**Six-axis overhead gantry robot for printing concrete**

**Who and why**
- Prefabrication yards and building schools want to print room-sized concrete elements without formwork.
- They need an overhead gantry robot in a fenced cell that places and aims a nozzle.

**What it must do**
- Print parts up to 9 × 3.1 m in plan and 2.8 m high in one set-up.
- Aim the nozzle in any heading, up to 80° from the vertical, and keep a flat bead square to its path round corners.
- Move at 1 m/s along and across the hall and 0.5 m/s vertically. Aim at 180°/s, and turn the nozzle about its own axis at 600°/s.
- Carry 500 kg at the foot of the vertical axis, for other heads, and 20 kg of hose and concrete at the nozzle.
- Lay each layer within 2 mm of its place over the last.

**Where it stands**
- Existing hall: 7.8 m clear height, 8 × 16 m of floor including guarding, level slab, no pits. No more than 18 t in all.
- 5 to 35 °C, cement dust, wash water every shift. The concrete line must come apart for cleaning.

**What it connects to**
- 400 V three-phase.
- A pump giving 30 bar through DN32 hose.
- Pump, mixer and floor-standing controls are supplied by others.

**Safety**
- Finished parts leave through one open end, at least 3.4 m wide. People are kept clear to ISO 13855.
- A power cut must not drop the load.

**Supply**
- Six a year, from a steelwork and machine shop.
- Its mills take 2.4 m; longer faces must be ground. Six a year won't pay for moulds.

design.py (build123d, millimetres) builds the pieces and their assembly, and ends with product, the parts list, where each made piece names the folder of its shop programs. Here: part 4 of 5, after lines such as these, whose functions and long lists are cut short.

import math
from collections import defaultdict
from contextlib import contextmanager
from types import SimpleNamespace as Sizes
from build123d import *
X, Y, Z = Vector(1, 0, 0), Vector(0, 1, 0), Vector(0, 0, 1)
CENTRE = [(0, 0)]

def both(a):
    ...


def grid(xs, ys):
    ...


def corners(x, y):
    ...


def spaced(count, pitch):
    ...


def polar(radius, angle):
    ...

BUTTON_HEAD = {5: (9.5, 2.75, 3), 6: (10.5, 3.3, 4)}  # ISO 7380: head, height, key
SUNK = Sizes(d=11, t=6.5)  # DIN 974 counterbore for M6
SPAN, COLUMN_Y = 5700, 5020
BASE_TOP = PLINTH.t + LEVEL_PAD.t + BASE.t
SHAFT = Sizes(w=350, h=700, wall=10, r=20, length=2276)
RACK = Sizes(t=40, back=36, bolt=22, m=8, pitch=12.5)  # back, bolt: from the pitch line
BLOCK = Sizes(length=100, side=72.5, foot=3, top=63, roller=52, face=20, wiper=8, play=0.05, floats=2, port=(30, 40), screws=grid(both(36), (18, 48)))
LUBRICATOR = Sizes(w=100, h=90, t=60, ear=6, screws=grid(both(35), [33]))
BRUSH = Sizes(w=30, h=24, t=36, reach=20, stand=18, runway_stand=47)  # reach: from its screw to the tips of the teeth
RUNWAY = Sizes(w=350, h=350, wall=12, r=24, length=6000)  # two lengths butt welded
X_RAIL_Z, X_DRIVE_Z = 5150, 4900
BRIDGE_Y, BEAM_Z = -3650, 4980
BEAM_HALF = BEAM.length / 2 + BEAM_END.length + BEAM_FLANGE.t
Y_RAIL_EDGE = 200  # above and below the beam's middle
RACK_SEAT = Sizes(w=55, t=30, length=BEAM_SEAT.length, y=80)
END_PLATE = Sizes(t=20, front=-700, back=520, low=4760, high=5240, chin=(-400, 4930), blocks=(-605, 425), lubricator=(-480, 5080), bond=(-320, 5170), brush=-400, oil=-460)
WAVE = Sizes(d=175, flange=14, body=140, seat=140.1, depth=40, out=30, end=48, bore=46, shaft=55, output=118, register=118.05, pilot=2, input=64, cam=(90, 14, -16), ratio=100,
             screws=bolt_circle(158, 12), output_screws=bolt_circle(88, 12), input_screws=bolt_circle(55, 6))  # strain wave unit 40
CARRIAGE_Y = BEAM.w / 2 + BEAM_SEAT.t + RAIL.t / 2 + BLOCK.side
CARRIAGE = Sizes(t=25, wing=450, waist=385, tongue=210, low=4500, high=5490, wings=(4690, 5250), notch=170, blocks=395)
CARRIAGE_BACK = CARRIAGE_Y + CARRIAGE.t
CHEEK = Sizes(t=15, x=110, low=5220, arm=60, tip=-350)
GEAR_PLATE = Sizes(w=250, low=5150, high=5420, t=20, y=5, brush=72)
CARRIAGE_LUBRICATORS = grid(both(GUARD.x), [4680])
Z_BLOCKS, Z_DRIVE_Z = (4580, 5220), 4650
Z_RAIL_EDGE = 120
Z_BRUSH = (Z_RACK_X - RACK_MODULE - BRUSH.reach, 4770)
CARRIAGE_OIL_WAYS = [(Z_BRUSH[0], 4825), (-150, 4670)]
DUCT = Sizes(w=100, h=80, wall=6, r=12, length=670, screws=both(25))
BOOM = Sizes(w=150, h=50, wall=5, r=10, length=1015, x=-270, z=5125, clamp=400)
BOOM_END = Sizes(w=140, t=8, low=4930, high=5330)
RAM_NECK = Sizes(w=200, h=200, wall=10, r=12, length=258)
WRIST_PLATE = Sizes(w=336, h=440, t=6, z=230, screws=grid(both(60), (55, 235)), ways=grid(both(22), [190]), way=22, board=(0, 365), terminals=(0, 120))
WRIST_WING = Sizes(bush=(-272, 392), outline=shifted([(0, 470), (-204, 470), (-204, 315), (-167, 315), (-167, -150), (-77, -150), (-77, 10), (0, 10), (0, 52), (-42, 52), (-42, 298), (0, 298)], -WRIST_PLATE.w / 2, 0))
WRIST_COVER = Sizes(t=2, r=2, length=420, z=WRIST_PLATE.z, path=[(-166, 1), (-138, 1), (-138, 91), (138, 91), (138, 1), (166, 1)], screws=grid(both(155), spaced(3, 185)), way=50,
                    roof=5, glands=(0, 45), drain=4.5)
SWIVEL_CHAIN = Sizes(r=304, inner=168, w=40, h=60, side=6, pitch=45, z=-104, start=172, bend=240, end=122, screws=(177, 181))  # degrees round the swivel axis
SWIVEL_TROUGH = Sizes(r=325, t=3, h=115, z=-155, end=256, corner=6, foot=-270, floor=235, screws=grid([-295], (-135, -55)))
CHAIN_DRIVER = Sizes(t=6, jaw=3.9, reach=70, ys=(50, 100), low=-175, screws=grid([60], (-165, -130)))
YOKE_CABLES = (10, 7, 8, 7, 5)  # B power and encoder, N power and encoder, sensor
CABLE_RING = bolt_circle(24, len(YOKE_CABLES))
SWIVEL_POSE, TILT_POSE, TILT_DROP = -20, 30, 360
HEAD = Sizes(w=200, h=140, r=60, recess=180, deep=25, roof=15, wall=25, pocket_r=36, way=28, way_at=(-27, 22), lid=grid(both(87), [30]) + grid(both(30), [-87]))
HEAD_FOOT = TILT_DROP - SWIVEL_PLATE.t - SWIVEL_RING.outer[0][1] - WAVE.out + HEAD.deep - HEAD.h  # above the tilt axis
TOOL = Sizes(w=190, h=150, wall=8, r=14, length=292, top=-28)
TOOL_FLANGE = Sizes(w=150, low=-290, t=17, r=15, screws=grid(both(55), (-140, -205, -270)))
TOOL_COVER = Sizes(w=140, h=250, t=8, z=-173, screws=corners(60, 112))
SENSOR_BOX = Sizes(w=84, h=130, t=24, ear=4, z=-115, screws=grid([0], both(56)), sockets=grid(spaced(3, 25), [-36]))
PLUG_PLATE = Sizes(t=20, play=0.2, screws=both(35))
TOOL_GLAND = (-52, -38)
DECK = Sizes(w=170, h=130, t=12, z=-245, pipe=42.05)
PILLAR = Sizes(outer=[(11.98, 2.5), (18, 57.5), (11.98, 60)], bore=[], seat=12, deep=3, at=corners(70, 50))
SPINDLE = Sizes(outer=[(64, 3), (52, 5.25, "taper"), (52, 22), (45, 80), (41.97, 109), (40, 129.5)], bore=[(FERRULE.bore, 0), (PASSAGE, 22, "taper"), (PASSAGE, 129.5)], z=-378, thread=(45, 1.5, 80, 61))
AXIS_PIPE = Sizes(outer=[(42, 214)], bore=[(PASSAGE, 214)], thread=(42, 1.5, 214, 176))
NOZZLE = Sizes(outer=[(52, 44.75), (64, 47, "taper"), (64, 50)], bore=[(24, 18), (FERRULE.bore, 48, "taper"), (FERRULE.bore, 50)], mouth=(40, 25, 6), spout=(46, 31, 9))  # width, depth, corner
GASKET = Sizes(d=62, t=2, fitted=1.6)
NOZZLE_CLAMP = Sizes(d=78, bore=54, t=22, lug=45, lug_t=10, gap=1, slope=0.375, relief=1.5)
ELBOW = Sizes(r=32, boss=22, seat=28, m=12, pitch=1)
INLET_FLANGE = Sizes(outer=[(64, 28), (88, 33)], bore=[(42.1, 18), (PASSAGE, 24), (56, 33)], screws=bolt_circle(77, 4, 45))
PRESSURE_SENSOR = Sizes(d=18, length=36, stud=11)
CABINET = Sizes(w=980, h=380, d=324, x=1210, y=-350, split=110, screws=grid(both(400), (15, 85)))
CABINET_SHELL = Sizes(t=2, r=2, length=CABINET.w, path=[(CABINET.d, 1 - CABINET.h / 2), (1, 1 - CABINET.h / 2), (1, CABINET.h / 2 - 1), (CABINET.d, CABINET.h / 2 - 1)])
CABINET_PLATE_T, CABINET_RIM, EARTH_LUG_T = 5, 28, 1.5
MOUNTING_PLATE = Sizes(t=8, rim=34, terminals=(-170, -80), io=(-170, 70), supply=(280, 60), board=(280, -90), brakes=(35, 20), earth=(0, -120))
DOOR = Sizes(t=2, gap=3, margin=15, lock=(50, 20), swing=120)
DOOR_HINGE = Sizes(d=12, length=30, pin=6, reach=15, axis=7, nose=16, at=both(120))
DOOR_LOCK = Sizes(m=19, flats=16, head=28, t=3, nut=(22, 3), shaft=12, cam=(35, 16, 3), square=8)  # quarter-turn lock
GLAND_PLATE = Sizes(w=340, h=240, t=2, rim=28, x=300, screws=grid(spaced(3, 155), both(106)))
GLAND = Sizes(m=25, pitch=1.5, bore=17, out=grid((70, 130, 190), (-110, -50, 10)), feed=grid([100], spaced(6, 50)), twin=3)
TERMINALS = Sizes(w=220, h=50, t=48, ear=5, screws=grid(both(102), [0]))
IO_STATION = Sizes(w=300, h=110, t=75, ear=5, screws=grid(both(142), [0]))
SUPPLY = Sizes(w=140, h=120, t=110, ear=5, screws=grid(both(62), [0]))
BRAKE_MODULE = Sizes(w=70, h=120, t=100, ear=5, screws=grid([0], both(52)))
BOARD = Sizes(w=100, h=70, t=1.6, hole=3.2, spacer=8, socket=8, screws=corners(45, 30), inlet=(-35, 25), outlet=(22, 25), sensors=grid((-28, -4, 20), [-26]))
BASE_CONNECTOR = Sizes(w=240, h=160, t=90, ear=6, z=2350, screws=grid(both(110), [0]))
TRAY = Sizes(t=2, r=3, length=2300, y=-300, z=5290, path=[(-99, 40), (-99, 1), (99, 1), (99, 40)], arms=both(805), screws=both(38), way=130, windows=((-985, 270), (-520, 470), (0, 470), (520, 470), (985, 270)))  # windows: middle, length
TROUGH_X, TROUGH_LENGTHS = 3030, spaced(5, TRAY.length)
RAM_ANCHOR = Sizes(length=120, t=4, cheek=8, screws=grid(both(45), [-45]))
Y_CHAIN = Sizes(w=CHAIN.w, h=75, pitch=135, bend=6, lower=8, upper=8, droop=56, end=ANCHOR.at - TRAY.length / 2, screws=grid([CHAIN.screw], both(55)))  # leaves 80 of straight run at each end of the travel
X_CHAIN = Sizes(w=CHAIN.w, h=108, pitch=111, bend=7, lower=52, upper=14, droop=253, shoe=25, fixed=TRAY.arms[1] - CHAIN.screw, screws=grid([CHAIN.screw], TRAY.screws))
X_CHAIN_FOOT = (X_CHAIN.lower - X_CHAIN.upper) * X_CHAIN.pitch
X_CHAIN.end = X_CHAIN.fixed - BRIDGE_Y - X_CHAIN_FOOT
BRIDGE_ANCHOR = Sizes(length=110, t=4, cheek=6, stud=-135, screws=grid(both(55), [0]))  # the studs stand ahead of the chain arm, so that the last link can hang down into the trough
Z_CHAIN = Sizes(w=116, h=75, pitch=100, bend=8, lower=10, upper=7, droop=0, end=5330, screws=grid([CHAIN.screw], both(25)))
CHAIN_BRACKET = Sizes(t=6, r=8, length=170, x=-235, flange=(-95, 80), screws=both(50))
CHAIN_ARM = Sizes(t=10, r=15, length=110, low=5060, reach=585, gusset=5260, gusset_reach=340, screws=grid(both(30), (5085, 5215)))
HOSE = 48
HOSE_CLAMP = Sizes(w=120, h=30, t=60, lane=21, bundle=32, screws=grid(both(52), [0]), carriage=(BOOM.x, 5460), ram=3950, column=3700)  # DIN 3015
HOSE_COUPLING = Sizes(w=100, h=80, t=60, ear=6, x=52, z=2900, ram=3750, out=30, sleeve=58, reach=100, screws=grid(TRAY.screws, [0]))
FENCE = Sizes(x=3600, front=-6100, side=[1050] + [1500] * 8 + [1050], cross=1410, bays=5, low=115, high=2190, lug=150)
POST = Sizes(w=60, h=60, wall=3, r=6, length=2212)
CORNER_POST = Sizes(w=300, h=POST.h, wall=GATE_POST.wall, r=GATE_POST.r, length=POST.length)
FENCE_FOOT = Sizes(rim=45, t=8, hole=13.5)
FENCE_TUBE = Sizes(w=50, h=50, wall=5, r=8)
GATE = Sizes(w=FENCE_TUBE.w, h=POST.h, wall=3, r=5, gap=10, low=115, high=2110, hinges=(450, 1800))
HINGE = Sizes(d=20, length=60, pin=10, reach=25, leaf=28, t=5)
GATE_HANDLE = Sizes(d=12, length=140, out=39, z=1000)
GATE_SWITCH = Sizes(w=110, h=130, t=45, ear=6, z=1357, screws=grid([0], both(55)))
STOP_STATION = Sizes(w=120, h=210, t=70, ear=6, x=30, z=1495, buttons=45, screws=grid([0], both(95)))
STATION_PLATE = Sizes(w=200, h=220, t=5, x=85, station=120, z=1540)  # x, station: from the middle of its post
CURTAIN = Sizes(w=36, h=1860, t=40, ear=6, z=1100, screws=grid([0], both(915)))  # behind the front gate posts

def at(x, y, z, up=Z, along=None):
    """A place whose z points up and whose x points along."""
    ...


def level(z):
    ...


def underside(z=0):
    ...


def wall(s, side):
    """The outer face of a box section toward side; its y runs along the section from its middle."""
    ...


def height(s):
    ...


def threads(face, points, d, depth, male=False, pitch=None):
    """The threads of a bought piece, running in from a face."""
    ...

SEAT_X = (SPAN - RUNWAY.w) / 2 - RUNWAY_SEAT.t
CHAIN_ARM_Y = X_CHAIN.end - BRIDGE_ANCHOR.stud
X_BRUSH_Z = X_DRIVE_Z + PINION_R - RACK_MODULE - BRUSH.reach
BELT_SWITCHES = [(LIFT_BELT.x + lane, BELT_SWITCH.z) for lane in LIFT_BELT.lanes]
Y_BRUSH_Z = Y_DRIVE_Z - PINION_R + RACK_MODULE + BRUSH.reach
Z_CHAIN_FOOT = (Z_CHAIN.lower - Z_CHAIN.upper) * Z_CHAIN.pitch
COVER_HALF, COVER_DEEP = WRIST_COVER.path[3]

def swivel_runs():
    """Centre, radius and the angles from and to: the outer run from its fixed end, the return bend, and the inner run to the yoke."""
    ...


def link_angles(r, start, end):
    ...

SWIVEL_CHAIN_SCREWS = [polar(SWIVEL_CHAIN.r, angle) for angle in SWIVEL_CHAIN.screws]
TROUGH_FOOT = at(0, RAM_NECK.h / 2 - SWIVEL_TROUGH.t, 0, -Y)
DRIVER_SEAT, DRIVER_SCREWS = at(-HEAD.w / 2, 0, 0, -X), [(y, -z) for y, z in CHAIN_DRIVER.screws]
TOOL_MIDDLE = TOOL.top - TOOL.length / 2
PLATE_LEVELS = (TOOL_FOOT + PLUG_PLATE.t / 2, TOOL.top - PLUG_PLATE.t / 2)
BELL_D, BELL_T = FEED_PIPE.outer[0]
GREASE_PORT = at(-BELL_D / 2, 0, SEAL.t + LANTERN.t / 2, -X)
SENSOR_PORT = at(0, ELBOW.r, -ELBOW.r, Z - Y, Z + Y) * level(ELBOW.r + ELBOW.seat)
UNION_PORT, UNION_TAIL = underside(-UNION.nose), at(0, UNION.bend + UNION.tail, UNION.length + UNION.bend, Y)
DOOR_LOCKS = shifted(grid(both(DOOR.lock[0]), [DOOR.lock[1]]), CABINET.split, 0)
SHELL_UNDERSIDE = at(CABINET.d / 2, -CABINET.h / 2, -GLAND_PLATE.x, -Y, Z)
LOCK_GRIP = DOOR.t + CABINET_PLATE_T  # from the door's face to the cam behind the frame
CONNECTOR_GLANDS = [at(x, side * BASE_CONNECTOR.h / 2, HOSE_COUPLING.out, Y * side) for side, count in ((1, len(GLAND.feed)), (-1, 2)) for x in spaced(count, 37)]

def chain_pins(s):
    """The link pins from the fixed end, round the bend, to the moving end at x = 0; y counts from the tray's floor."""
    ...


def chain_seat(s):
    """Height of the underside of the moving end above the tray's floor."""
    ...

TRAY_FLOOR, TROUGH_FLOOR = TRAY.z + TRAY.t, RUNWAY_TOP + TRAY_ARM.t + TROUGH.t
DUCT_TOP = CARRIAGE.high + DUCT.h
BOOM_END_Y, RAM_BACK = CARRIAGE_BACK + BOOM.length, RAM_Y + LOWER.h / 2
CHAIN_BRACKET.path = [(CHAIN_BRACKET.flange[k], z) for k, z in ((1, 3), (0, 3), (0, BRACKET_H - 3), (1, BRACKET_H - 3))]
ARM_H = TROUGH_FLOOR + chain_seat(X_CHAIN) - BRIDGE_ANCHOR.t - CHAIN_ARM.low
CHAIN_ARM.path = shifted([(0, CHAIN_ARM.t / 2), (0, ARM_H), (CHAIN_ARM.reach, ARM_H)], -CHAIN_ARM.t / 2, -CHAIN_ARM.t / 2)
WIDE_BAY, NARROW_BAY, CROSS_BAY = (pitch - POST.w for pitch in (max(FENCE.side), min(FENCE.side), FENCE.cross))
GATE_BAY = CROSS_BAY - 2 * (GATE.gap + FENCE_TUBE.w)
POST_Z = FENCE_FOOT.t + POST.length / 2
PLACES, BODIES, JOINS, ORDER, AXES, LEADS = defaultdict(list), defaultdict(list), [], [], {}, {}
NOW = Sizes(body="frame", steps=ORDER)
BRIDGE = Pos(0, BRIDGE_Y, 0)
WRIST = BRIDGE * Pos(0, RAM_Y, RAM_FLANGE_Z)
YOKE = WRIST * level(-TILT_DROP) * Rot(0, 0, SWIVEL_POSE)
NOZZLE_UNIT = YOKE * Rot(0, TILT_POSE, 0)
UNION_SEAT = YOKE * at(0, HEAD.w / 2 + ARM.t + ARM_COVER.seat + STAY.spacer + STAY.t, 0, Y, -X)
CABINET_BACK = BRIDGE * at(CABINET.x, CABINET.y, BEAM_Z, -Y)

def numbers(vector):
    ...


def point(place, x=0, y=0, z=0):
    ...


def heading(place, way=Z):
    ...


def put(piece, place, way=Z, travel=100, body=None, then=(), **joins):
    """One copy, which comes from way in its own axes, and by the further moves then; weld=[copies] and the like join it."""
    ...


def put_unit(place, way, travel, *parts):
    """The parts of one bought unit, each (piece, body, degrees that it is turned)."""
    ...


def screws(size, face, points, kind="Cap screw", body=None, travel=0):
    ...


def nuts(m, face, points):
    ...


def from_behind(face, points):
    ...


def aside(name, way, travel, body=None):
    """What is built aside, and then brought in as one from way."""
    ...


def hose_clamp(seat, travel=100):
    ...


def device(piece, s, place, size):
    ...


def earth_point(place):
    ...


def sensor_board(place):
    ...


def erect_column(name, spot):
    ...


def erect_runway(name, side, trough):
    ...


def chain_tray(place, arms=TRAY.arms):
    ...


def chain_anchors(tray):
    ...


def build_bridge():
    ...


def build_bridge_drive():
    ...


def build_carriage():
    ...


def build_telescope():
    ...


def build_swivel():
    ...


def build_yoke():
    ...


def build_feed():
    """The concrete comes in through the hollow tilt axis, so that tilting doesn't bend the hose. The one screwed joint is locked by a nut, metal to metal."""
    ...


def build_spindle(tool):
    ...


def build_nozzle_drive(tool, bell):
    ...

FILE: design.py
def build_nozzle_unit():
    tool, flange = NOZZLE_UNIT, NOZZLE_UNIT * at(0, TOOL.h / 2, 0, Y, -X)

    def side_screws(z):
        for side in (-X, X):
            screws("M6x20", tool * wall(TOOL, side), grid(PLUG_PLATE.screws, [z]), "Button screw")

    put("Tool flange", flange, -Z)
    screws("M6x20", flange * underside(SUNK.t), WAVE.output_screws)
    with aside("nozzle unit", heading(flange, -Z), 200):
        put("Tool body", tool * level(TOOL_MIDDLE))
        bell = tool * level(DECK.z - BELL_T)
        with aside("nozzle spindle", heading(tool, -Z), 320):
            build_spindle(tool)
            with aside("nozzle drive", heading(tool), 100):
                build_nozzle_drive(tool, bell)
            screws("M6x80", tool * level(DECK.z + DECK.t), PILLAR.at)
        side_screws(PLATE_LEVELS[0])
        put("Grease nipple", bell * GREASE_PORT, travel=80)
        put("Tool top", tool * level(TOOL.top - PLUG_PLATE.t))
        side_screws(PLATE_LEVELS[1])
        with aside("inlet", heading(tool), 60):
            elbow = put("Inlet elbow", tool)
            put("Inlet flange", tool * level(TOOL.top - INLET_FLANGE.outer[0][1]), -Z, weld=[elbow])
            put("Axis pipe", tool * at(0, ELBOW.r, 0, Y), weld=[elbow])
        screws("M5x16", tool * level(TOOL.top + height(INLET_FLANGE) - INLET_FLANGE.outer[0][1]), INLET_FLANGE.screws)
        put("Pressure sensor", tool * SENSOR_PORT, travel=20)
        put("Tool gland", tool * Pos(*TOOL_GLAND, TOOL.top), travel=20)
        front = tool * wall(TOOL, -Y)
        put("Tool cover", front * Pos(0, TOOL_COVER.z, 0))
        screws("M5x16", front * Pos(0, TOOL_COVER.z, TOOL_COVER.t), TOOL_COVER.screws, "Button screw")
        device("Sensor amplifier", SENSOR_BOX, front * Pos(0, SENSOR_BOX.z, TOOL_COVER.t), "M5x12")
    screws("M8x25", flange * level(TOOL_FLANGE.t), TOOL_FLANGE.screws)
    build_feed()
    NOW.body = "spindle"
    joint = tool * level(SPINDLE.z - GASKET.fitted / 2)
    put("Nozzle gasket", joint * level(-GASKET.t / 2), -Z)
    nozzle = put("Nozzle", tool * level(OUTLET), -Z)
    halves = joint, joint * Rot(0, 0, 180)
    for half in halves:
        put("Clamp half", half, Y, 50, clamp=[nozzle, "Spindle-1"])
    for half in halves:
        screws("M6x20", half * at(NOZZLE_CLAMP.lug, NOZZLE_CLAMP.lug_t, 0, Y), CENTRE)


OUTLET = SPINDLE.z - GASKET.fitted - height(NOZZLE)
OUTLET_WALL, INLET_WALL = (CABINET_BACK * at(x, 0, 0, -X, Z) for x in (CABINET_PLATE_T - CABINET.w / 2, CABINET.w / 2))
OUTLETS = [OUTLET_WALL * Pos(*p, CABINET_PLATE_T) for p in GLAND.out]
INLETS = [INLET_WALL * Pos(*p) * underside() for p in GLAND.feed]


def build_cabinet():
    m, inside = MOUNTING_PLATE, CABINET_BACK * level(CABINET_SHELL.t + MOUNTING_PLATE.t)
    with aside("cabinet", -Y, 100):
        shell = put("Cabinet shell", CABINET_BACK * at(0, 0, 0, -X, Z))
        walls = [put("Outlet wall", OUTLET_WALL, weld=[shell]), put("Inlet wall", INLET_WALL, -Z, weld=[shell])]
        front = put("Cabinet front", CABINET_BACK * level(CABINET.d), weld=[shell, *walls])
        for side, y in grid(both(1), DOOR_HINGE.at):
            put("Door pin", door_hinge(side, y, -Z), -X, weld=[front])
        for k, seat in enumerate(OUTLETS + INLETS):
            put("Twin gland" if k == GLAND.twin else "Cable gland", seat, travel=20)
        under = PLACES["Cabinet shell"][0] * SHELL_UNDERSIDE
        put("Gland plate", under, travel=20)
        screws("M5x10", under * level(GLAND_PLATE.t), GLAND_PLATE.screws, "Button screw")
        for x, y in GLAND_PLATE.screws:
            put("Nut M5", under * Pos(x, y) * underside(-CABINET_SHELL.t), then=[heading(under, (-x, 0, -20)), -Y * 400])
        for piece in ("Terminal plate", "Supply plate"):
            put(piece, inside * level(-m.t), travel=350)
        device("Terminal rail", TERMINALS, inside * Pos(*m.terminals), "M5x10")
        device("IO station", IO_STATION, inside * Pos(*m.io), "M5x10")
        device("Brake module", BRAKE_MODULE, inside * Pos(*m.brakes), "M5x10")
        device("Power supply", SUPPLY, inside * Pos(*m.supply), "M5x10")
        sensor_board(inside * Pos(*m.board))
        earth_point(inside * Pos(*m.earth))
    screws("M10x25", inside, CABINET.screws)
    for piece, side, lock in zip(("Wide door", "Narrow door"), both(1), DOOR_LOCKS):
        hang_door(piece, side, lock)


def door_hinge(side, y, nose):
    return CABINET_BACK * at(side * (CABINET.w / 2 - DOOR_HINGE.axis), y, CABINET.d + CABINET_PLATE_T + DOOR_HINGE.axis, Y, nose)


def hang_door(piece, side, lock):
    body, turning = piece.lower(), f"{piece.lower()} lock"
    face = AXES[turning] = CABINET_BACK * at(*lock, CABINET.d + LOCK_GRIP, Z, X * -side)
    AXES[body] = door_hinge(side, DOOR_HINGE.at[0], X)
    with aside(body, Z, DOOR_HINGE.reach + 2, body):
        door = put(piece, CABINET_BACK * level(CABINET.d + CABINET_PLATE_T))
        for y in DOOR_HINGE.at:
            put("Door socket", door_hinge(side, y, X * -side), Y * side, weld=[door])
        put_unit(face, Z, 30, ("Door lock", None, 0), ("Door grip", turning, 0))
        put("Door nut", face * underside(-DOOR.t), travel=20)
        put("Lock cam", face * level(-LOCK_GRIP - DOOR_LOCK.cam[2]), -Z, 20, turning)
        screws("M5x8", face * underside(-LOCK_GRIP - DOOR_LOCK.cam[2]), CENTRE, "Button screw", turning)

def hang_chains():
    NOW.body = "bridge"
    left, right = (BRIDGE * at(x, TRAY.y, TRAY.z, X) for x in both(TRAY.length / 2))
    chain_tray(left)
    chain_anchors(left)
    chain_tray(right, TRAY.arms[:1])
    device("Hose coupling", HOSE_COUPLING, right * at(0, TRAY.t, TRAY.arms[1], Y), "M6x16")
    put("X chain", X_CHAIN_END, Y, 400, "frame")
    screws("M6x16", X_CHAIN_END * at(X_CHAIN_FOOT, 6, 0, Y), X_CHAIN.screws, "Thread-locked screw", "frame")
    arm = BRIDGE * at(BEAM_HALF, CHAIN_ARM_Y, CHAIN_ARM.low, -Y)
    with aside("chain arm", Z, 300):
        put("Arm gusset", arm * level(-CHAIN_ARM.t / 4), weld=[put("Chain arm", arm)])
    screws("M8x25", BRIDGE * at(BEAM_HALF - CHAIN_ARM.t, CHAIN_ARM_Y, 0, -X, -Y), CHAIN_ARM.screws)
    shelf = BRIDGE * Pos(TROUGH_X, CHAIN_ARM_Y, CHAIN_ARM.low + ARM_H)
    put("Bridge anchor", shelf)
    screws("M6x16", shelf * level(BRIDGE_ANCHOR.t), BRIDGE_ANCHOR.screws, "Thread-locked screw")
    NOW.body = "carriage"
    put("Cable duct", BRIDGE * at(0, TRAY.y, DUCT_TOP - DUCT.h / 2, X), Y)
    screws("M6x16", BRIDGE * Pos(0, TRAY.y, CARRIAGE.high + DUCT.wall), grid(both(CHEEK.x), DUCT.screws))
    put("Chain bracket", BRIDGE * at(CHAIN_BRACKET.x, TRAY.y, DUCT_TOP, X), Y)
    screws("M6x12", BRIDGE * Pos(CHAIN_BRACKET.x, TRAY.y, DUCT_TOP + CHAIN_BRACKET.t), grid(CHAIN_BRACKET.screws, [0]), "Button screw")
    put("Y chain", Y_CHAIN_END, Y, 80)
    screws("M6x12", Y_CHAIN_END * at(0, chain_seat(Y_CHAIN) + 6, 0, Y), Y_CHAIN.screws)
    hose_clamp(BRIDGE * at(BOOM.x, CARRIAGE_BACK, HOSE_CLAMP.carriage[1], Y, -X), 600)
    hose_clamp(BRIDGE * at(BOOM.x, CARRIAGE_BACK + BOOM.length / 2 + BOOM.clamp, BOOM.z + BOOM.h / 2, Z, -X))
    NOW.body, ram = "lower stage", BRIDGE * at(0, RAM_BACK, 0, Y, -X)
    hose_clamp(ram * Pos(0, HOSE_CLAMP.ram))
    device("Hose coupling", HOSE_COUPLING, ram * Pos(HOSE_CLAMP.lane, HOSE_COUPLING.ram) * Rot(0, 0, 180), "M6x16")
    put("Ram anchor", ram * Pos(0, Z_CHAIN.end))
    screws("M6x16", ram * Pos(0, Z_CHAIN.end, RAM_ANCHOR.t), RAM_ANCHOR.screws, "Button screw")
    put("Z chain", Z_CHAIN_END, -X, 800, "carriage")
    screws("M6x12", Z_CHAIN_END * at(Z_CHAIN_FOOT, 6, 0, Y), Z_CHAIN.screws, body="carriage")
    floor = WRIST * level(SWIVEL_CHAIN.z - SWIVEL_TROUGH.t)
    put("Chain driver", YOKE * level(TILT_DROP), -X, 40, "yoke")
    screws("M6x20", YOKE * level(TILT_DROP) * DRIVER_SEAT * level(CHAIN_DRIVER.t), DRIVER_SCREWS, body="yoke")
    with aside("swivel trough", -Y, 200):
        put("Trough floor", floor, weld=[put("Trough wall", WRIST)])
    screws("M6x16", *from_behind(WRIST * TROUGH_FOOT * level(-SWIVEL_TROUGH.t - WRIST_PLATE.t), SWIVEL_TROUGH.screws))
    nuts(6, WRIST * TROUGH_FOOT, SWIVEL_TROUGH.screws)
    put("Swivel chain", WRIST * level(SWIVEL_CHAIN.z), "threaded")
    screws("M5x8", *from_behind(floor, SWIVEL_CHAIN_SCREWS), "Button screw")


X_CHAIN_END, Y_CHAIN_END = BRIDGE * at(TROUGH_X, X_CHAIN.end, TROUGH_FLOOR, X), BRIDGE * at(Y_CHAIN.end, TRAY.y, TRAY_FLOOR, -Y)
Z_CHAIN_END = BRIDGE * at(0, BOOM_END_Y, Z_CHAIN.end, -X, -Z)
CONNECTOR_SEAT = at(SPAN / 2, COLUMN_Y + SHAFT.h / 2, BASE_CONNECTOR.z, Y, -X)
FENCE_REAR = FENCE.front + sum(FENCE.side)
GATE_AXIS = Pos(-FENCE.cross - (CROSS_BAY - GATE.gap) / 2, FENCE_REAR + (POST.h + HINGE.d) / 2 + 2, 0)


def erect_fence():
    panels = []

    def post(piece, x, y):
        foot = put("Corner foot" if piece == "Corner post" else "Post foot", Pos(x, y, 0))
        return put(piece, Pos(x, y, POST_Z), weld=[foot])

    def bay(kind, length, x, y, out, posts, rails=FENCE, panel=True):
        face = at(x, y, 0, out, Z.cross(out))
        for z in (rails.high, rails.low)[:1 + panel]:
            put(f"{kind} rail", face * at(0, z, 0, X, Z), X, weld=posts)
        if panel:
            panels.append((kind, length, face, rails))

    def hang_panels():
        while panels:
            kind, length, face, rails = panels.pop(0)
            put(f"{kind} panel", face * Pos(0, (rails.low + rails.high) / 2, 0))
            screws("M5x10", face * level(FENCE_TUBE.w / 2 + 4), grid(both(length / 2 - FENCE.lug), (rails.low, rails.high)), "Button screw")

    def stop_station(place):
        put_unit(place, Z, 80, ("Stop station", None, 0), ("Stop button", None, 0))
        screws("M5x12", place * level(STOP_STATION.ear), STOP_STATION.screws)

    def inside_station(on, x, y, out):
        face = at(*(Vector(x, y, STATION_PLATE.z) + out * POST.h / 2), out, Z.cross(out))
        put("Station plate", face, weld=[on])
        stop_station(face * Pos(STATION_PLATE.station, 0, STATION_PLATE.t))

    middles, stations = spaced(FENCE.bays, FENCE.cross), spaced(FENCE.bays - 1, FENCE.cross)
    corner_x = middles[-1] + (CROSS_BAY + CORNER_POST.w) / 2
    rear = [post("Gate post" if k == 1 else "Fence post", x, FENCE_REAR) for k, x in enumerate(stations)]
    for side in both(1):
        ys = [FENCE.front + sum(FENCE.side[:k]) for k in range(len(FENCE.side))]
        posts = [post("Corner post", side * corner_x, FENCE.front), *[post("Fence post", side * FENCE.x, y) for y in ys[1:]], post("Corner post", side * corner_x, FENCE_REAR)]
        for k, (y, pitch) in enumerate(zip(ys, FENCE.side)):
            bay("Wide" if pitch - POST.w == WIDE_BAY else "Narrow", pitch - POST.w, side * FENCE.x, y + pitch / 2, X * side, posts[k:k + 2])
        bay("Cross", CROSS_BAY, side * middles[-1], FENCE.front, Y, [posts[0], post("Gate post", side * stations[-1], FENCE.front)])
        rear.insert(0 if side < 0 else len(rear), posts[-1])
    stop_station(at(corner_x + STOP_STATION.x, FENCE.front - POST.h / 2, STOP_STATION.z, -Y))
    inside_station(posts[4], FENCE.x, ys[4], -X)
    inside_station(rear[2], stations[1], FENCE_REAR, -Y)
    for k, x in enumerate(middles):
        bay("Cross", CROSS_BAY, x, FENCE_REAR, Y, rear[k:k + 2], panel=k != 1)
    for z in GATE.hinges:
        put("Hinge pin", GATE_AXIS * level(z), Y, weld=[rear[1]])
    hang_panels()
    with aside("gate", Z, HINGE.reach + 2, "gate"):
        stiles = [put("Gate stile", Pos(middles[1] + x, FENCE_REAR, (GATE.low + GATE.high) / 2)) for x in both((GATE_BAY + GATE.w) / 2)]
        bay("Gate", GATE_BAY, middles[1], FENCE_REAR, Y, stiles, GATE)
        for z in GATE.hinges:
            put("Hinge socket", GATE_AXIS * level(z), Y, weld=stiles[:1])
        for side in both(1):
            put("Gate handle", at(middles[1] + (GATE_BAY + GATE.w) / 2, FENCE_REAR + side * GATE.h / 2, GATE_HANDLE.z, Y * side, Z), weld=stiles[1:])
        hang_panels()
    for piece, x, y in (("Gate switch", stations[1], FENCE_REAR), ("Light barrier", stations[0], FENCE.front), ("Light barrier", stations[-1], FENCE.front)):
        device(piece, GATE_SWITCH, at(x, y - POST.h / 2, GATE_SWITCH.z, -Y), "M5x12")
    for x in both(stations[-1]):
        device("Light curtain", CURTAIN, at(x, FENCE.front + POST.h / 2, CURTAIN.z, Y), "M5x12")


def lay_out():
    for k, spot in enumerate(corners(SPAN / 2, COLUMN_Y), 1):
        erect_column(f"column {k}", Pos(*spot, 0))
    device("Base connector", BASE_CONNECTOR, CONNECTOR_SEAT, "M6x16")
    for seat in CONNECTOR_GLANDS:
        put("Cable gland", CONNECTOR_SEAT * seat, travel=20)
    device("Hose coupling", HOSE_COUPLING, CONNECTOR_SEAT * Pos(-HOSE_COUPLING.x, HOSE_COUPLING.z - BASE_CONNECTOR.z), "M6x16")
    hose_clamp(CONNECTOR_SEAT * Pos(-HOSE_COUPLING.x - HOSE_CLAMP.lane, HOSE_CLAMP.column - BASE_CONNECTOR.z))
    erect_runway("left runway", Rot(0, 0, 180), False)
    erect_runway("right runway", Rot(0, 0, 0), True)
    for NOW.body, build in (("bridge", build_bridge), ("carriage", build_carriage), ("carriage", build_telescope), ("bridge", build_bridge_drive), ("lower stage", build_swivel),
                            ("yoke", build_yoke), ("tool", build_nozzle_unit), ("bridge", build_cabinet), ("bridge", hang_chains), ("frame", erect_fence)):
        build()


def welded_pieces():
    if not PLACES:
        lay_out()
    return {name.rpartition("-")[0] for *pair, kind in JOINS if kind == "weld" for name in pair}


def copies(piece, shape):
    return [place * shape for place in PLACES[piece]]


# ======== Cables and the concrete hose

ORANGE, GREEN, BLUE, PALE, SAFETY, RUBBER = "#d9622b rubber", "#4c8a3c rubber", "#35508f rubber", "#d8d8dc rubber", "#e3b818 rubber", "black rubber"
# Each line of the Y chain: diameter, colour, and its lane from the chain's middle
LINES = {"Y power": (12, ORANGE, -56), "Y encoder": (9, GREEN, -45), "Z power": (15, ORANGE, -32), "Z encoder": (9, GREEN, -19), "left belt": (4, RUBBER, -12),
         "right belt": (4, RUBBER, -7), "wrist signals": (12, RUBBER, 2), "wrist power": (16, RUBBER, 17), "hose": (HOSE, RUBBER, HOSE_COUPLING.x)}
CABINET_INSIDE = CABINET_BACK * level(CABINET_SHELL.t + MOUNTING_PLATE.t)
IN_TRAY, IN_TROUGH = TRAY_FLOOR + Y_CHAIN.h / 2, TROUGH_FLOOR + X_CHAIN.h / 2
OVER_TRAY, OVER_TROUGH = TRAY_FLOOR + chain_pins(Y_CHAIN)[-1][1], TROUGH_FLOOR + chain_pins(X_CHAIN)[-1][1]
BOARD_TOP = BOARD.spacer + BOARD.t + BOARD.socket
SAFETY_CABLE, RISER = 9, CABINET.x - CABINET.w / 2 + 45
AMPLIFIER_Y, AMPLIFIER_TOP = -(TOOL.h + SENSOR_BOX.t) / 2 - TOOL_COVER.t, SENSOR_BOX.z + SENSOR_BOX.h / 2
WRIST_TERMINALS = (RAM_NECK.h / 2 + WRIST_PLATE.t + 29, WRIST_PLATE.terminals[1] + TERMINALS.h / 2)
WRIST_ROOM = RAM_NECK.h / 2 + WRIST_PLATE.t + GASKET.fitted + COVER_DEEP / 2
ONTO_BRIDGE = BEAM_HALF + 7


def run(body, place, *points):
    return [(body, point(place, *corner)) for corner in points]


def cable(d, finish, route):
    """A cable along straight runs, with every corner rounded as widely as its neighbours allow."""
    legs = [b - a for (_, a), (_, b) in zip(route, route[1:])]
    ways = [leg.normalized() for leg in legs]
    halves = [0] + [math.radians(a.get_angle(b)) / 2 for a, b in zip(ways, ways[1:])] + [0]
    room = [0.96 * leg.length / max(math.tan(a) + math.tan(b), 1e-6) for leg, a, b in zip(legs, halves, halves[1:])]
    through = [(*route[0], ways[0])]
    for (body, corner), half, before, after, *fits in zip(route[1:], halves[1:], ways, ways[1:], room, room[1:]):
        r = min(*fits, 3.4 * d + 20)
        if half > 0.02:
            middle = [(body, corner + (after - before).normalized() * r * (1 / math.cos(half) - 1), (before + after).normalized())] * (half > 0.4)
            through += [(body, corner - before * r * math.tan(half), before), *middle, (body, corner + after * r * math.tan(half), after)]
        else:
            through.append((body, corner, after))
    return {"d": d, "finish": finish, "through": [[body, numbers(p), numbers(way)] for body, p, way in through + [(*route[-1], ways[-1])]]}


def into_plug(body, axis, k, straight):
    """k is 0 for a motor's power and 1 for its encoder."""
    return run(body, LEADS[axis][k], (0, 0, straight), (0, 0, 0))


def from_unit(where, top, x, y=0, rise=200):
    """From a terminal of a unit in the cabinet toward the doors."""
    return run("bridge", CABINET_INSIDE * Pos(*where), (x, y, top), (x, y, rise))


def through_gland(seat, reach, beside=0):
    return run("bridge", seat, (beside, 0, -75), (beside, 0, reach))


def through_x_chain(d, lane, up_at):
    """Up the rear right column, round the runway's end, along the trough's floor below the glide bars, through the chain and across to the bridge."""
    x, y, behind, lying = TROUGH_X + lane, COLUMN_Y + SHAFT.h / 2 + HOSE_COUPLING.out, RUNWAY.length + 200, TROUGH_FLOOR + BUTTON_HEAD[6][1] + d / 2
    *loop, last = [(*pin, lane) for pin in chain_corners(X_CHAIN)]
    return (run("frame", Pos(), (SPAN / 2 + up_at, y, 3950), (x, behind, 4650), (x, behind, lying), (x, X_CHAIN.fixed + 500, lying), (x, X_CHAIN.fixed + 200, IN_TROUGH))
            + run("frame", X_CHAIN_END, *loop) + run("bridge", X_CHAIN_END, last)
            + run("bridge", BRIDGE, (x, 580 + lane, OVER_TROUGH), (ONTO_BRIDGE - lane, 580 + lane, OVER_TROUGH)))


def chain_corners(s):
    pins = chain_pins(s)
    return pins[:1] + pins[s.lower:]


def through_y_chain(lane):
    return run("carriage", Y_CHAIN_END, *[(*pin, -lane) for pin in chain_corners(Y_CHAIN)])


def to_carriage(line, terminal, gland, onward, beside=0):
    """From the cabinet, round behind it, up through the tray and along the Y chain."""
    d, finish, lane = LINES[line]
    reach = 130 - 15 * (gland % 3)
    x, y = CABINET.x - CABINET.w / 2 - reach, TRAY.y + lane
    return cable(d, finish, terminal + through_gland(OUTLETS[gland], reach, beside)
                 + run("bridge", BRIDGE, (x, y + 30, 5040), (RISER, y + 30, 5040), (RISER, y + 30, TRAY.z - 90), (RISER, y, IN_TRAY)) + through_y_chain(lane) + onward)


def down_the_ram(lane):
    """Over the carriage, out along its boom, up through the standing Z chain and down the ram's back."""
    x = HOSE_COUPLING.x - HOSE_CLAMP.lane - lane
    side, y, behind, on_boom = BOOM.x + x, TRAY.y + lane, CARRIAGE_BACK + HOSE_CLAMP.t / 2, BOOM.z + (BOOM.h + HOSE_CLAMP.t) / 2
    rising, falling, low = BOOM_END_Y - Z_CHAIN.h / 2, BOOM_END_Y + 480, BOOM_END.low - 220
    *loop, last = [(*pin, -x) for pin in chain_corners(Z_CHAIN)]
    return (run("carriage", BRIDGE, (-215, y, OVER_TRAY), (130 - lane, y, OVER_TRAY + 70), (side, behind, 5760), (side, behind, on_boom), (side, BOOM_END_Y + 80 - x / 3, on_boom),
                (x, falling, on_boom), (x, falling, low), (x, rising, low))
            + run("carriage", Z_CHAIN_END, *loop) + run("lower stage", Z_CHAIN_END, last)
            + run("lower stage", BRIDGE, (x, RAM_BACK + HOSE_CLAMP.t / 2, HOSE_CLAMP.ram + 200)))


def bridge_cables():
    m = MOUNTING_PLATE
    feeds = ((10, 4, from_unit(m.brakes, BRAKE_MODULE.t, 18, -30, 180)), (17, -12, from_unit(m.terminals, TERMINALS.t, 82, -12)), (16, -29, from_unit(m.terminals, TERMINALS.t, 82, 12, 220)),
             (15, -45, from_unit(m.terminals, TERMINALS.t, 36, 14, 240)), (11, -59, from_unit(m.supply, SUPPLY.t, 30)), (10, -70, from_unit(m.io, IO_STATION.t, 120, rise=240)))  # brake control, X and Y, wrist, Z, supply, bus
    for k, (d, lane, terminal) in enumerate(feeds):
        x, y, drop, inlet = ONTO_BRIDGE - lane, -270 - 20 * k, 1900 - 20 * k, point(BRIDGE.inverse() * INLETS[k])
        start = run("frame", CONNECTOR_SEAT * CONNECTOR_GLANDS[k], (0, 0, -10), (0, 0, 70)) + run("frame", CONNECTOR_SEAT, (15 - lane, 400, HOSE_COUPLING.out))
        yield cable(d, BLUE, start + through_x_chain(d, lane, lane - 15)
                    + run("bridge", BRIDGE, (x, 200, OVER_TROUGH), (x, -120, TRAY.z - 30), (x, y, TRAY.z - 30), (drop, y, TRAY.z - 30), (drop, inlet.Y, inlet.Z))
                    + run("bridge", INLETS[k], (0, 0, -40)) + run("bridge", CABINET_INSIDE, (390, inlet.Z - BEAM_Z, 150)) + terminal[::-1])
    for k, (d, finish, terminal) in enumerate(((14, ORANGE, from_unit(m.terminals, TERMINALS.t, -70)), (9, GREEN, from_unit(m.io, IO_STATION.t, -110)))):
        reach, y, z = 150 - 15 * k, -212 - 14 * k, X_DRIVE_Z + 80  # behind the torque tube
        plug = into_plug("bridge", "X", k, 75 + 20 * k)
        x = plug[0][1].X
        yield cable(d, finish, terminal + through_gland(OUTLETS[(5, 8)[k]], reach) + run("bridge", BRIDGE, (CABINET.x - CABINET.w / 2 - reach, y, z), (x, y, z), (x, -400, z)) + plug)
    for k, (line, terminal) in enumerate((("Y power", from_unit(m.terminals, TERMINALS.t, -40, rise=225)), ("Y encoder", from_unit(m.io, IO_STATION.t, -85, rise=220)))):
        y, z, end = TRAY.y - 8 + 16 * k, DUCT_TOP - DUCT.h / 2, DUCT.length / 2 + 60
        yield to_carriage(line, terminal, (2, 6)[k], run("carriage", BRIDGE, (60, TRAY.y + LINES[line][2], OVER_TRAY), (end, y, 5650), (end, y, z), (-end, y, z), (-end + 16 * k, 40, z)) + into_plug("carriage", "Y", k, 75))
    for k, (line, terminal) in enumerate((("Z power", from_unit(m.terminals, TERMINALS.t, -10, rise=250)), ("Z encoder", from_unit(m.io, IO_STATION.t, -60, rise=240)))):
        x, behind, y = 320 - 20 * k, CARRIAGE_BACK + 12, point(BRIDGE.inverse() * LEADS["Z"][k]).Y
        yield to_carriage(line, terminal, (4, 7)[k], run("carriage", BRIDGE, (0, TRAY.y + LINES[line][2], OVER_TRAY), (x, TRAY.y, 5700), (x, behind, 5560), (x, behind, 4600), (x, y, 4600)) + into_plug("carriage", "Z", k, 50))
    for k, (line, (x, z)) in enumerate(zip(("left belt", "right belt"), BELT_SWITCHES)):
        y = CARRIAGE_Y - 34
        yield to_carriage(line, from_unit(m.board, BOARD_TOP, *BOARD.sensors[k], rise=270 + 6 * k), GLAND.twin, run("carriage", BRIDGE, (120 + x, TRAY.y + LINES[line][2], OVER_TRAY), (x, y, 5540), (x, y, z), (x, CARRIAGE_Y - 16, z)), 5 * k - 2.5)
    for gland, (line, terminal) in enumerate((("wrist power", from_unit(m.terminals, TERMINALS.t, 20, rise=275)), ("wrist signals", from_unit(m.io, IO_STATION.t, -35, rise=260)))):
        (y, z), x, down = WRIST_TERMINALS, WRIST_COVER.glands[gland], down_the_ram(LINES[line][2])
        clamped, back = down[-1][1].X, RAM_BACK + HOSE_CLAMP.t / 2
        yield to_carriage(line, terminal, gland, down + run("lower stage", BRIDGE, (clamped, back, HOSE_CLAMP.ram - 40), (clamped + 30, back, HOSE_COUPLING.ram + 70), (clamped + 30, back, HOSE_COUPLING.ram - 280))
                          + run("lower stage", WRIST, (x, WRIST_ROOM, 540), (x, WRIST_ROOM, 300), (x, y, 220), (x, y, z)))
    # 24 V to the IO station, the board and the brake module; the module's five switched pairs to the brakes' terminals; the board's signals; the cabinet's earth
    for k, (a, b) in enumerate((((m.supply, SUPPLY.t, -40, 30), (m.io, IO_STATION.t, 95, 30)), ((m.supply, SUPPLY.t, -40, -30), (m.board, BOARD_TOP, *BOARD.inlet)),
                                ((m.supply, SUPPLY.t, -40, 0), (m.brakes, BRAKE_MODULE.t, 18, 25)), ((m.brakes, BRAKE_MODULE.t, -18, -30), (m.terminals, TERMINALS.t, 55, 0)),
                                ((m.board, BOARD_TOP, *BOARD.outlet), (m.io, IO_STATION.t, 70, -30)))):
        yield cable(6, PALE, from_unit(*a, rise=145 + 8 * k) + from_unit(*b, rise=145 + 8 * k)[::-1])
    yield cable(5, "green yellow rubber", from_unit(m.terminals, TERMINALS.t, 65, -15, 80) + from_unit(m.earth, EARTH_LUG_T, -14, 0, 80)[::-1])
    a, b = (run("bridge", lug, (-14, 0, EARTH_LUG_T), (-14, 0, 30)) for lug in PLACES["Earth lug"][:2])
    yield cable(5, "green yellow rubber", a + b[::-1])  # bonds the tray to the end carriage


def oil_lines():
    """From the lubricators to the wipers of a block on every guideway, and to the brush of every rack."""
    (left, z), (right, _) = CARRIAGE_LUBRICATORS
    y, block, behind, outlet = CARRIAGE_Y - 35, Z_RAIL_EDGE + 45, CARRIAGE_BACK + 35, right - LUBRICATOR.w / 2
    yield cable(8, "grey plastic", run("carriage", BRIDGE, (left, y, z - LUBRICATOR.h / 2), (left, 220, 4580), (-110, 190, 4490), (block, 200, 4470), (block, behind, 4470), (block, behind, Z_BLOCKS[0] - BLOCK.length / 2)))
    (brush_x, brush_z), (rail_x, rail_z) = CARRIAGE_OIL_WAYS
    block, top, rack = CARRIAGE.blocks - 30, BEAM_Z + Y_RAIL_EDGE + 20, RACK_SEAT.y - RACK.t / 2
    for points in ([(right + LUBRICATOR.w / 2, y, z - 10), (block, y, z - 10), (block, y, BEAM_Z - Y_RAIL_EDGE - BLOCK.top)],
                   [(-outlet, y - 15, z - 10), (-110, y - 15, z - 10), (-110, y, top), (BLOCK.length / 2 - CARRIAGE.blocks, y, top)],
                   [(-outlet, y, rail_z), (rail_x, y, rail_z), (rail_x, behind, rail_z), (rail_x, behind, Z_BLOCKS[0] + BLOCK.length / 2)],
                   [(outlet, y, z - 10), (118, y, z - 10), (118, y, brush_z), (brush_x, y, brush_z), (brush_x, behind, brush_z), (brush_x, behind, Z_BRUSH[1] + BRUSH.w / 2)],
                   [(outlet, y - 15, z - 10), (118, y - 15, z - 10), (118, y - 15, brush_z), (GEAR_PLATE.brush, y - 15, BEAM_Z), (GEAR_PLATE.brush, y - 15, top + 80), (GEAR_PLATE.brush, rack, top + 80), (GEAR_PLATE.brush, rack, Y_BRUSH_Z + BRUSH.h / 2)]):
        yield cable(6, "grey plastic", run("carriage", BRIDGE, *points))
    e = END_PLATE
    (y, z), block, over = e.lubricator, e.blocks[0] + 30, e.high + 12
    for side in both(1):
        inner, outer, rack = side * (BEAM_HALF - 30), side * (BEAM_HALF + e.t + 15), side * (SEAT_X - RACK.t / 2)
        for points in ([(inner, y, z + LUBRICATOR.h / 2), (inner, y, over), (outer, block, over), (outer, block, X_RAIL_Z + BLOCK.top)],
                       [(inner, e.oil, z - LUBRICATOR.h / 2), (inner, e.oil, X_BRUSH_Z), (rack, e.oil, X_BRUSH_Z), (rack, e.brush - BRUSH.w / 2, X_BRUSH_Z)]):
            yield cable(6, "grey plastic", run("bridge", BRIDGE, *points))


def to_yoke(k):
    """From the wrist's terminals out of the bush, down the wing, through the swivel chain, and down beside the yoke's head."""
    (x, z), c, (u, v), (y, terminal) = WRIST_WING.bush, SWIVEL_CHAIN, CABLE_RING[k], WRIST_TERMINALS
    lying, start, down = c.z + c.side + sum(YOKE_CABLES[:k]) + YOKE_CABLES[k] / 2 + 2 * k + 1, -38 - 12 * k, -c.r + 2 + u
    links = [(cx + px, cy + py, lying) for (cx, cy), r, *ends in swivel_runs() for px, py in (polar(r, angle) for angle in link_angles(r, *ends))]
    turn_at = 150 + 9 * k
    return (run("lower stage", WRIST, (start, y, terminal), (start, y, 220), (start, WRIST_ROOM + u, 300), (start, WRIST_ROOM + u, z - v), (x - u, WRIST_ROOM + u, z - v), (x - u, 55 + v, z - v),
                (down, 50 + 9 * k, 150), (down, 56 + 9 * k, lying), *links)
            + run("yoke", YOKE, (*polar(c.inner, c.end - SWIVEL_POSE - 3), TILT_DROP + lying), (-122, turn_at, TILT_DROP + lying), (-130, turn_at, HEAD_FOOT + HEAD.way_at[1] + 5 - 11 * k)))


def wrist_cables():
    y, z = WRIST_TERMINALS
    for k, finish in enumerate((ORANGE, GREEN)):
        x, way = WRIST_PLATE.ways[1 - k]
        yield cable(YOKE_CABLES[k], finish, run("lower stage", WRIST, (x, y, z), (x, y, way), (x, y - 32, way), (x, 0, way), (69 - 22 * k, -56, way + 15 - 25 * k)) + into_plug("lower stage", "C", k, 50 - 22 * k))
        side, low = HEAD.way_at[0], HEAD_FOOT + HEAD.way_at[1] + (-4, 6)[k]
        slant = (point(YOKE.inverse() * LEADS["B"][k]).Z - low) * math.sqrt(2)
        yield cable(YOKE_CABLES[k], finish, to_yoke(k) + run("yoke", YOKE, (-160, side, low), (-56, side, low)) + into_plug("yoke", "B", k, slant))
    for x, socket in ((60, BOARD.outlet), (72, BOARD.sensors[0]), (84, BOARD.inlet), (-96, BOARD.sensors[2])):  # to the IO station, pressure, 24 V, temperature
        yield cable(5, PALE, run("lower stage", PLACES["Sensor board"][0], (*socket, BOARD.t + BOARD.socket), (*socket, 68))
                    + run("lower stage", WRIST, (x, y + 47, 260), (x, y, 200), (x, y, z)))
    for k, d in enumerate(YOKE_CABLES[2:]):
        loop = to_yoke(2 + k) + run("yoke", YOKE, (-135, -125 - 9 * k, 140 - 11 * k), *[(x - 65, -135 - 9 * k, z + 90) for x, z in (polar(88, angle) for angle in (90, 30, -30, -90, -150, 150))])
        x, y = (TOOL_GLAND[0] - 4 + 8 * k, TOOL_GLAND[1]) if k < 2 else (-25, AMPLIFIER_Y)
        yield cable(d, PALE, loop + run("tool", NOZZLE_UNIT, (x, y, 70)) + (run("tool", NOZZLE_UNIT, (x, y, point(NOZZLE_UNIT.inverse() * LEADS["N"][k]).Z)) + into_plug("tool", "N", k, 30) if k < 2 else run("tool", NOZZLE_UNIT, (x, y, AMPLIFIER_TOP))))
    reach = PRESSURE_SENSOR.length
    yield cable(4, RUBBER, run("tool", NOZZLE_UNIT * SENSOR_PORT, (0, 0, reach), (0, 0, reach + 20)) + run("tool", NOZZLE_UNIT, (0, AMPLIFIER_Y, 40), (0, AMPLIFIER_Y, AMPLIFIER_TOP)))


def concrete_hoses():
    """Three lengths, from coupling to coupling and on to the rotary union."""
    (d, finish, lane), c = LINES["hose"], HOSE_COUPLING
    (column, tray, ram), (inlet, outlet) = PLACES["Hose coupling"], ((0, y, c.out) for y in both(c.reach))
    yield cable(d, finish, run("frame", column, outlet) + through_x_chain(d, lane, lane) + run("bridge", BRIDGE, (ONTO_BRIDGE - lane, TRAY.y + 220, OVER_TROUGH), (ONTO_BRIDGE - lane, TRAY.y, IN_TRAY)) + run("bridge", tray, inlet))
    yield cable(d, finish, run("bridge", tray, outlet) + run("bridge", BRIDGE, (1700, TRAY.y, IN_TRAY), (1300, TRAY.y + lane, IN_TRAY)) + through_y_chain(lane) + down_the_ram(lane) + run("lower stage", ram, inlet))
    yield cable(d, finish, run("lower stage", ram, outlet, (0, c.reach + 70, c.out)) + run("lower stage", WRIST, (0, 285, 520), (40, 285, -35), (495, -80, 20)) + run("yoke", WRIST, (520, 470, -30))
                + run("yoke", UNION_SEAT * UNION_TAIL, (0, 0, 175), (0, 0, 0)))


def safety_cables():
    """Along the top of the fence, from switch to switch and down to the base connector."""
    top, front, rear = FENCE_FOOT.t + POST.length + 6, FENCE.front, FENCE_REAR
    left, gate, _, right = spaced(FENCE.bays - 1, FENCE.cross)
    behind = front + (POST.h + CURTAIN.t) / 2

    def barrier(x, side, z=GATE_SWITCH.z):
        return [(x + side * 50, front - POST.h / 2, z), (x + side * 50, behind + 60, z), (x, behind + 60, z + 40), (x, behind + CURTAIN.t / 2, z + 40)]

    def curtain(x):
        return [(x, behind, CURTAIN.z + CURTAIN.h / 2), (x, behind, top + 15)]

    def gate_switch(x, z):
        return [(x, rear - 50, GATE_SWITCH.z + GATE_SWITCH.h / 2), (x, rear - 50, z)]

    def station(k, beside, z=top + 25):
        x, y, low = point(PLACES["Stop station"][k], beside, STOP_STATION.h / 2, 15)
        return [(x, y, low), (x, y, z)]

    def home(x, y):
        column = COLUMN_Y + SHAFT.h / 2 + HOSE_COUPLING.out
        return [(right + x, y, top + 15), (right + x, y, 20), (SPAN / 2 + x, column + 650, 5), (SPAN / 2 + x, column + 400, BASE_TOP + 10), (SPAN / 2 + x, column, BASE_TOP + 10), (SPAN / 2 + x, column, BASE_CONNECTOR.z - BASE_CONNECTOR.h / 2 + 10)]

    middle, over = point(PLACES["Stop station"][1]).Y, STATION_PLATE.z + STATION_PLATE.h
    for points in (barrier(left, 1), barrier(right, -1),
                   curtain(left) + [(left - 200, front, top), (-FENCE.x, front, top), (-FENCE.x, rear, top), (gate - 200, rear, top)] + gate_switch(gate - 20, top + 15)[::-1],
                   gate_switch(gate + 20, over) + station(2, -25, over)[::-1],
                   station(2, 25) + [(gate + 350, rear, top), (right - 200, rear, top)] + home(-18.5, rear - 50),
                   curtain(right) + [(right + 200, front, top), (FENCE.x - 150, front, top)] + station(0, -25)[::-1],
                   station(0, 25) + [(FENCE.x, front + 200, top), (FENCE.x, middle - 200, top)] + station(1, 25)[::-1],
                   station(1, -25) + [(FENCE.x, middle + 250, top), (FENCE.x, rear, top), (right + 200, rear, top)] + home(18.5, rear - 50)):
        yield cable(SAFETY_CABLE, SAFETY, run("frame", Pos(), *points))


def harness():
    return [*bridge_cables(), *wrist_cables(), *safety_cables(), *oil_lines(), *concrete_hoses()]


# ======== Pieces

GREY, RED, WHITE, YELLOW, BLACK, DARK = "#c9cfdb paint", "#8f2433 paint", "#f1f0ee paint", "#f5c211 paint", "#1b1b1d paint", "#4a4d54 paint"
S235, S355, DC01, C45, ALUMINIUM, STAINLESS = "mild steel S235", "structural steel S355", "steel DC01", "steel C45", "aluminium 6061-T6", "stainless steel 304"

MADE = [
    (S355, GREY, "Column shaft, Column neck, Runway tube"),
    (S235, GREY, "Base plate, Flare face, Flare side, Diaphragm, Column cap, Runway cap, Runway pad, Runway seat, Stop seat, Tray arm, Tray post, Chain bracket, Outlet wall, Inlet wall, Cabinet front"),
    (DC01, GREY, "Cabinet shell, Wide door, Narrow door, Gland plate"),
    (S355, WHITE, "Bridge beam, Beam end, Upper stage"),
    (S235, WHITE, "Beam seat, Rack seat, Console back, Console, Cabinet post, Stage end, Ear"),
    (S235, RED, "Beam flange, End plate, Block shield, Carriage plate, Carriage cheek, Gearbox plate, Rail guard, Striker, Chain boom, Boom end, Index lug"),
    (S235, BLACK, "End stop, Stop gusset, Cable duct, Chain arm, Arm gusset"),
    (S235, DARK, "Levelling pad, Chain tray"),
    (S235, "zinc steel", "Bearing cap, Buffer block, Stop lug, Pulley pillow, Belt clamp, Motor plate, Terminal plate, Supply plate"),
    (S235, YELLOW, "Fence post, Gate post, Corner post, Post foot, Corner foot, Wide rail, Narrow rail, Cross rail, Gate rail, Gate stile, Station plate"),
    (C45, "zinc steel", "Pinion housing, Coupling hub"),
    (C45, "steel", "Bearing sleeve, Hub collar, Pulley axle, Axle ring, Input hub, Outer spacer, Inner spacer, Spindle gear, Nozzle pinion"),
    (ALUMINIUM, "aluminium", "Torque tube, Tube plug, Belt pad, Tool flange, Tool body, Tool top, Tool deck, Tool floor, Deck pillar"),
    (ALUMINIUM, WHITE, "Lower stage, Neck cap, Ram neck, Ram foot, Wrist plate, Wrist wing, Swivel plate, Yoke head, Yoke arm, Tool cover"),
    ("aluminium 5052-H32", WHITE, "Wrist cover, Cover floor, Cover roof"),
    ("aluminium 5052-H32", BLACK, "Trough wall, Trough floor"),
    (ALUMINIUM, "#c8324a paint", "Swivel ring"),
    (ALUMINIUM, DARK, "Head lid, Spindle nose"),
    (STAINLESS, "stainless steel", "Feed pipe, Seal plate, Inlet flange, Axis pipe, Nozzle, Union stay"),
    ("stainless steel 420", "stainless steel", "Spindle"),
    ("rubber EPDM", "black rubber", "Cover gasket"),
    ("PA12", "white plastic", "Arm cover"),
    ("FR4", "green", "Sensor board"),
    (S235, DARK, "Trough side, Trough splice"),
    (S235, "galvanised steel", "Glide bar"),
]
STANDARD = {"Cap screw": "ISO4762", "Button screw": "ISO7380", "Thread-locked screw": "ISO7380", "Hex bolt": "ISO4017", "Set screw": "ISO4026", "Nut": "ISO4032"}


def made_pieces():
    pieces = {name: {"folder": name.lower().replace(" ", "_"), "material": material, "finish": finish} for material, finish, names in MADE for name in names.split(", ")}
    for name, (d, pitch, start, end) in (("Spindle", SPINDLE.thread), ("Axis pipe", AXIS_PIPE.thread)):
        pieces[name]["threads"] = threads(level(start), CENTRE, d, start - end, True, pitch)
    return pieces
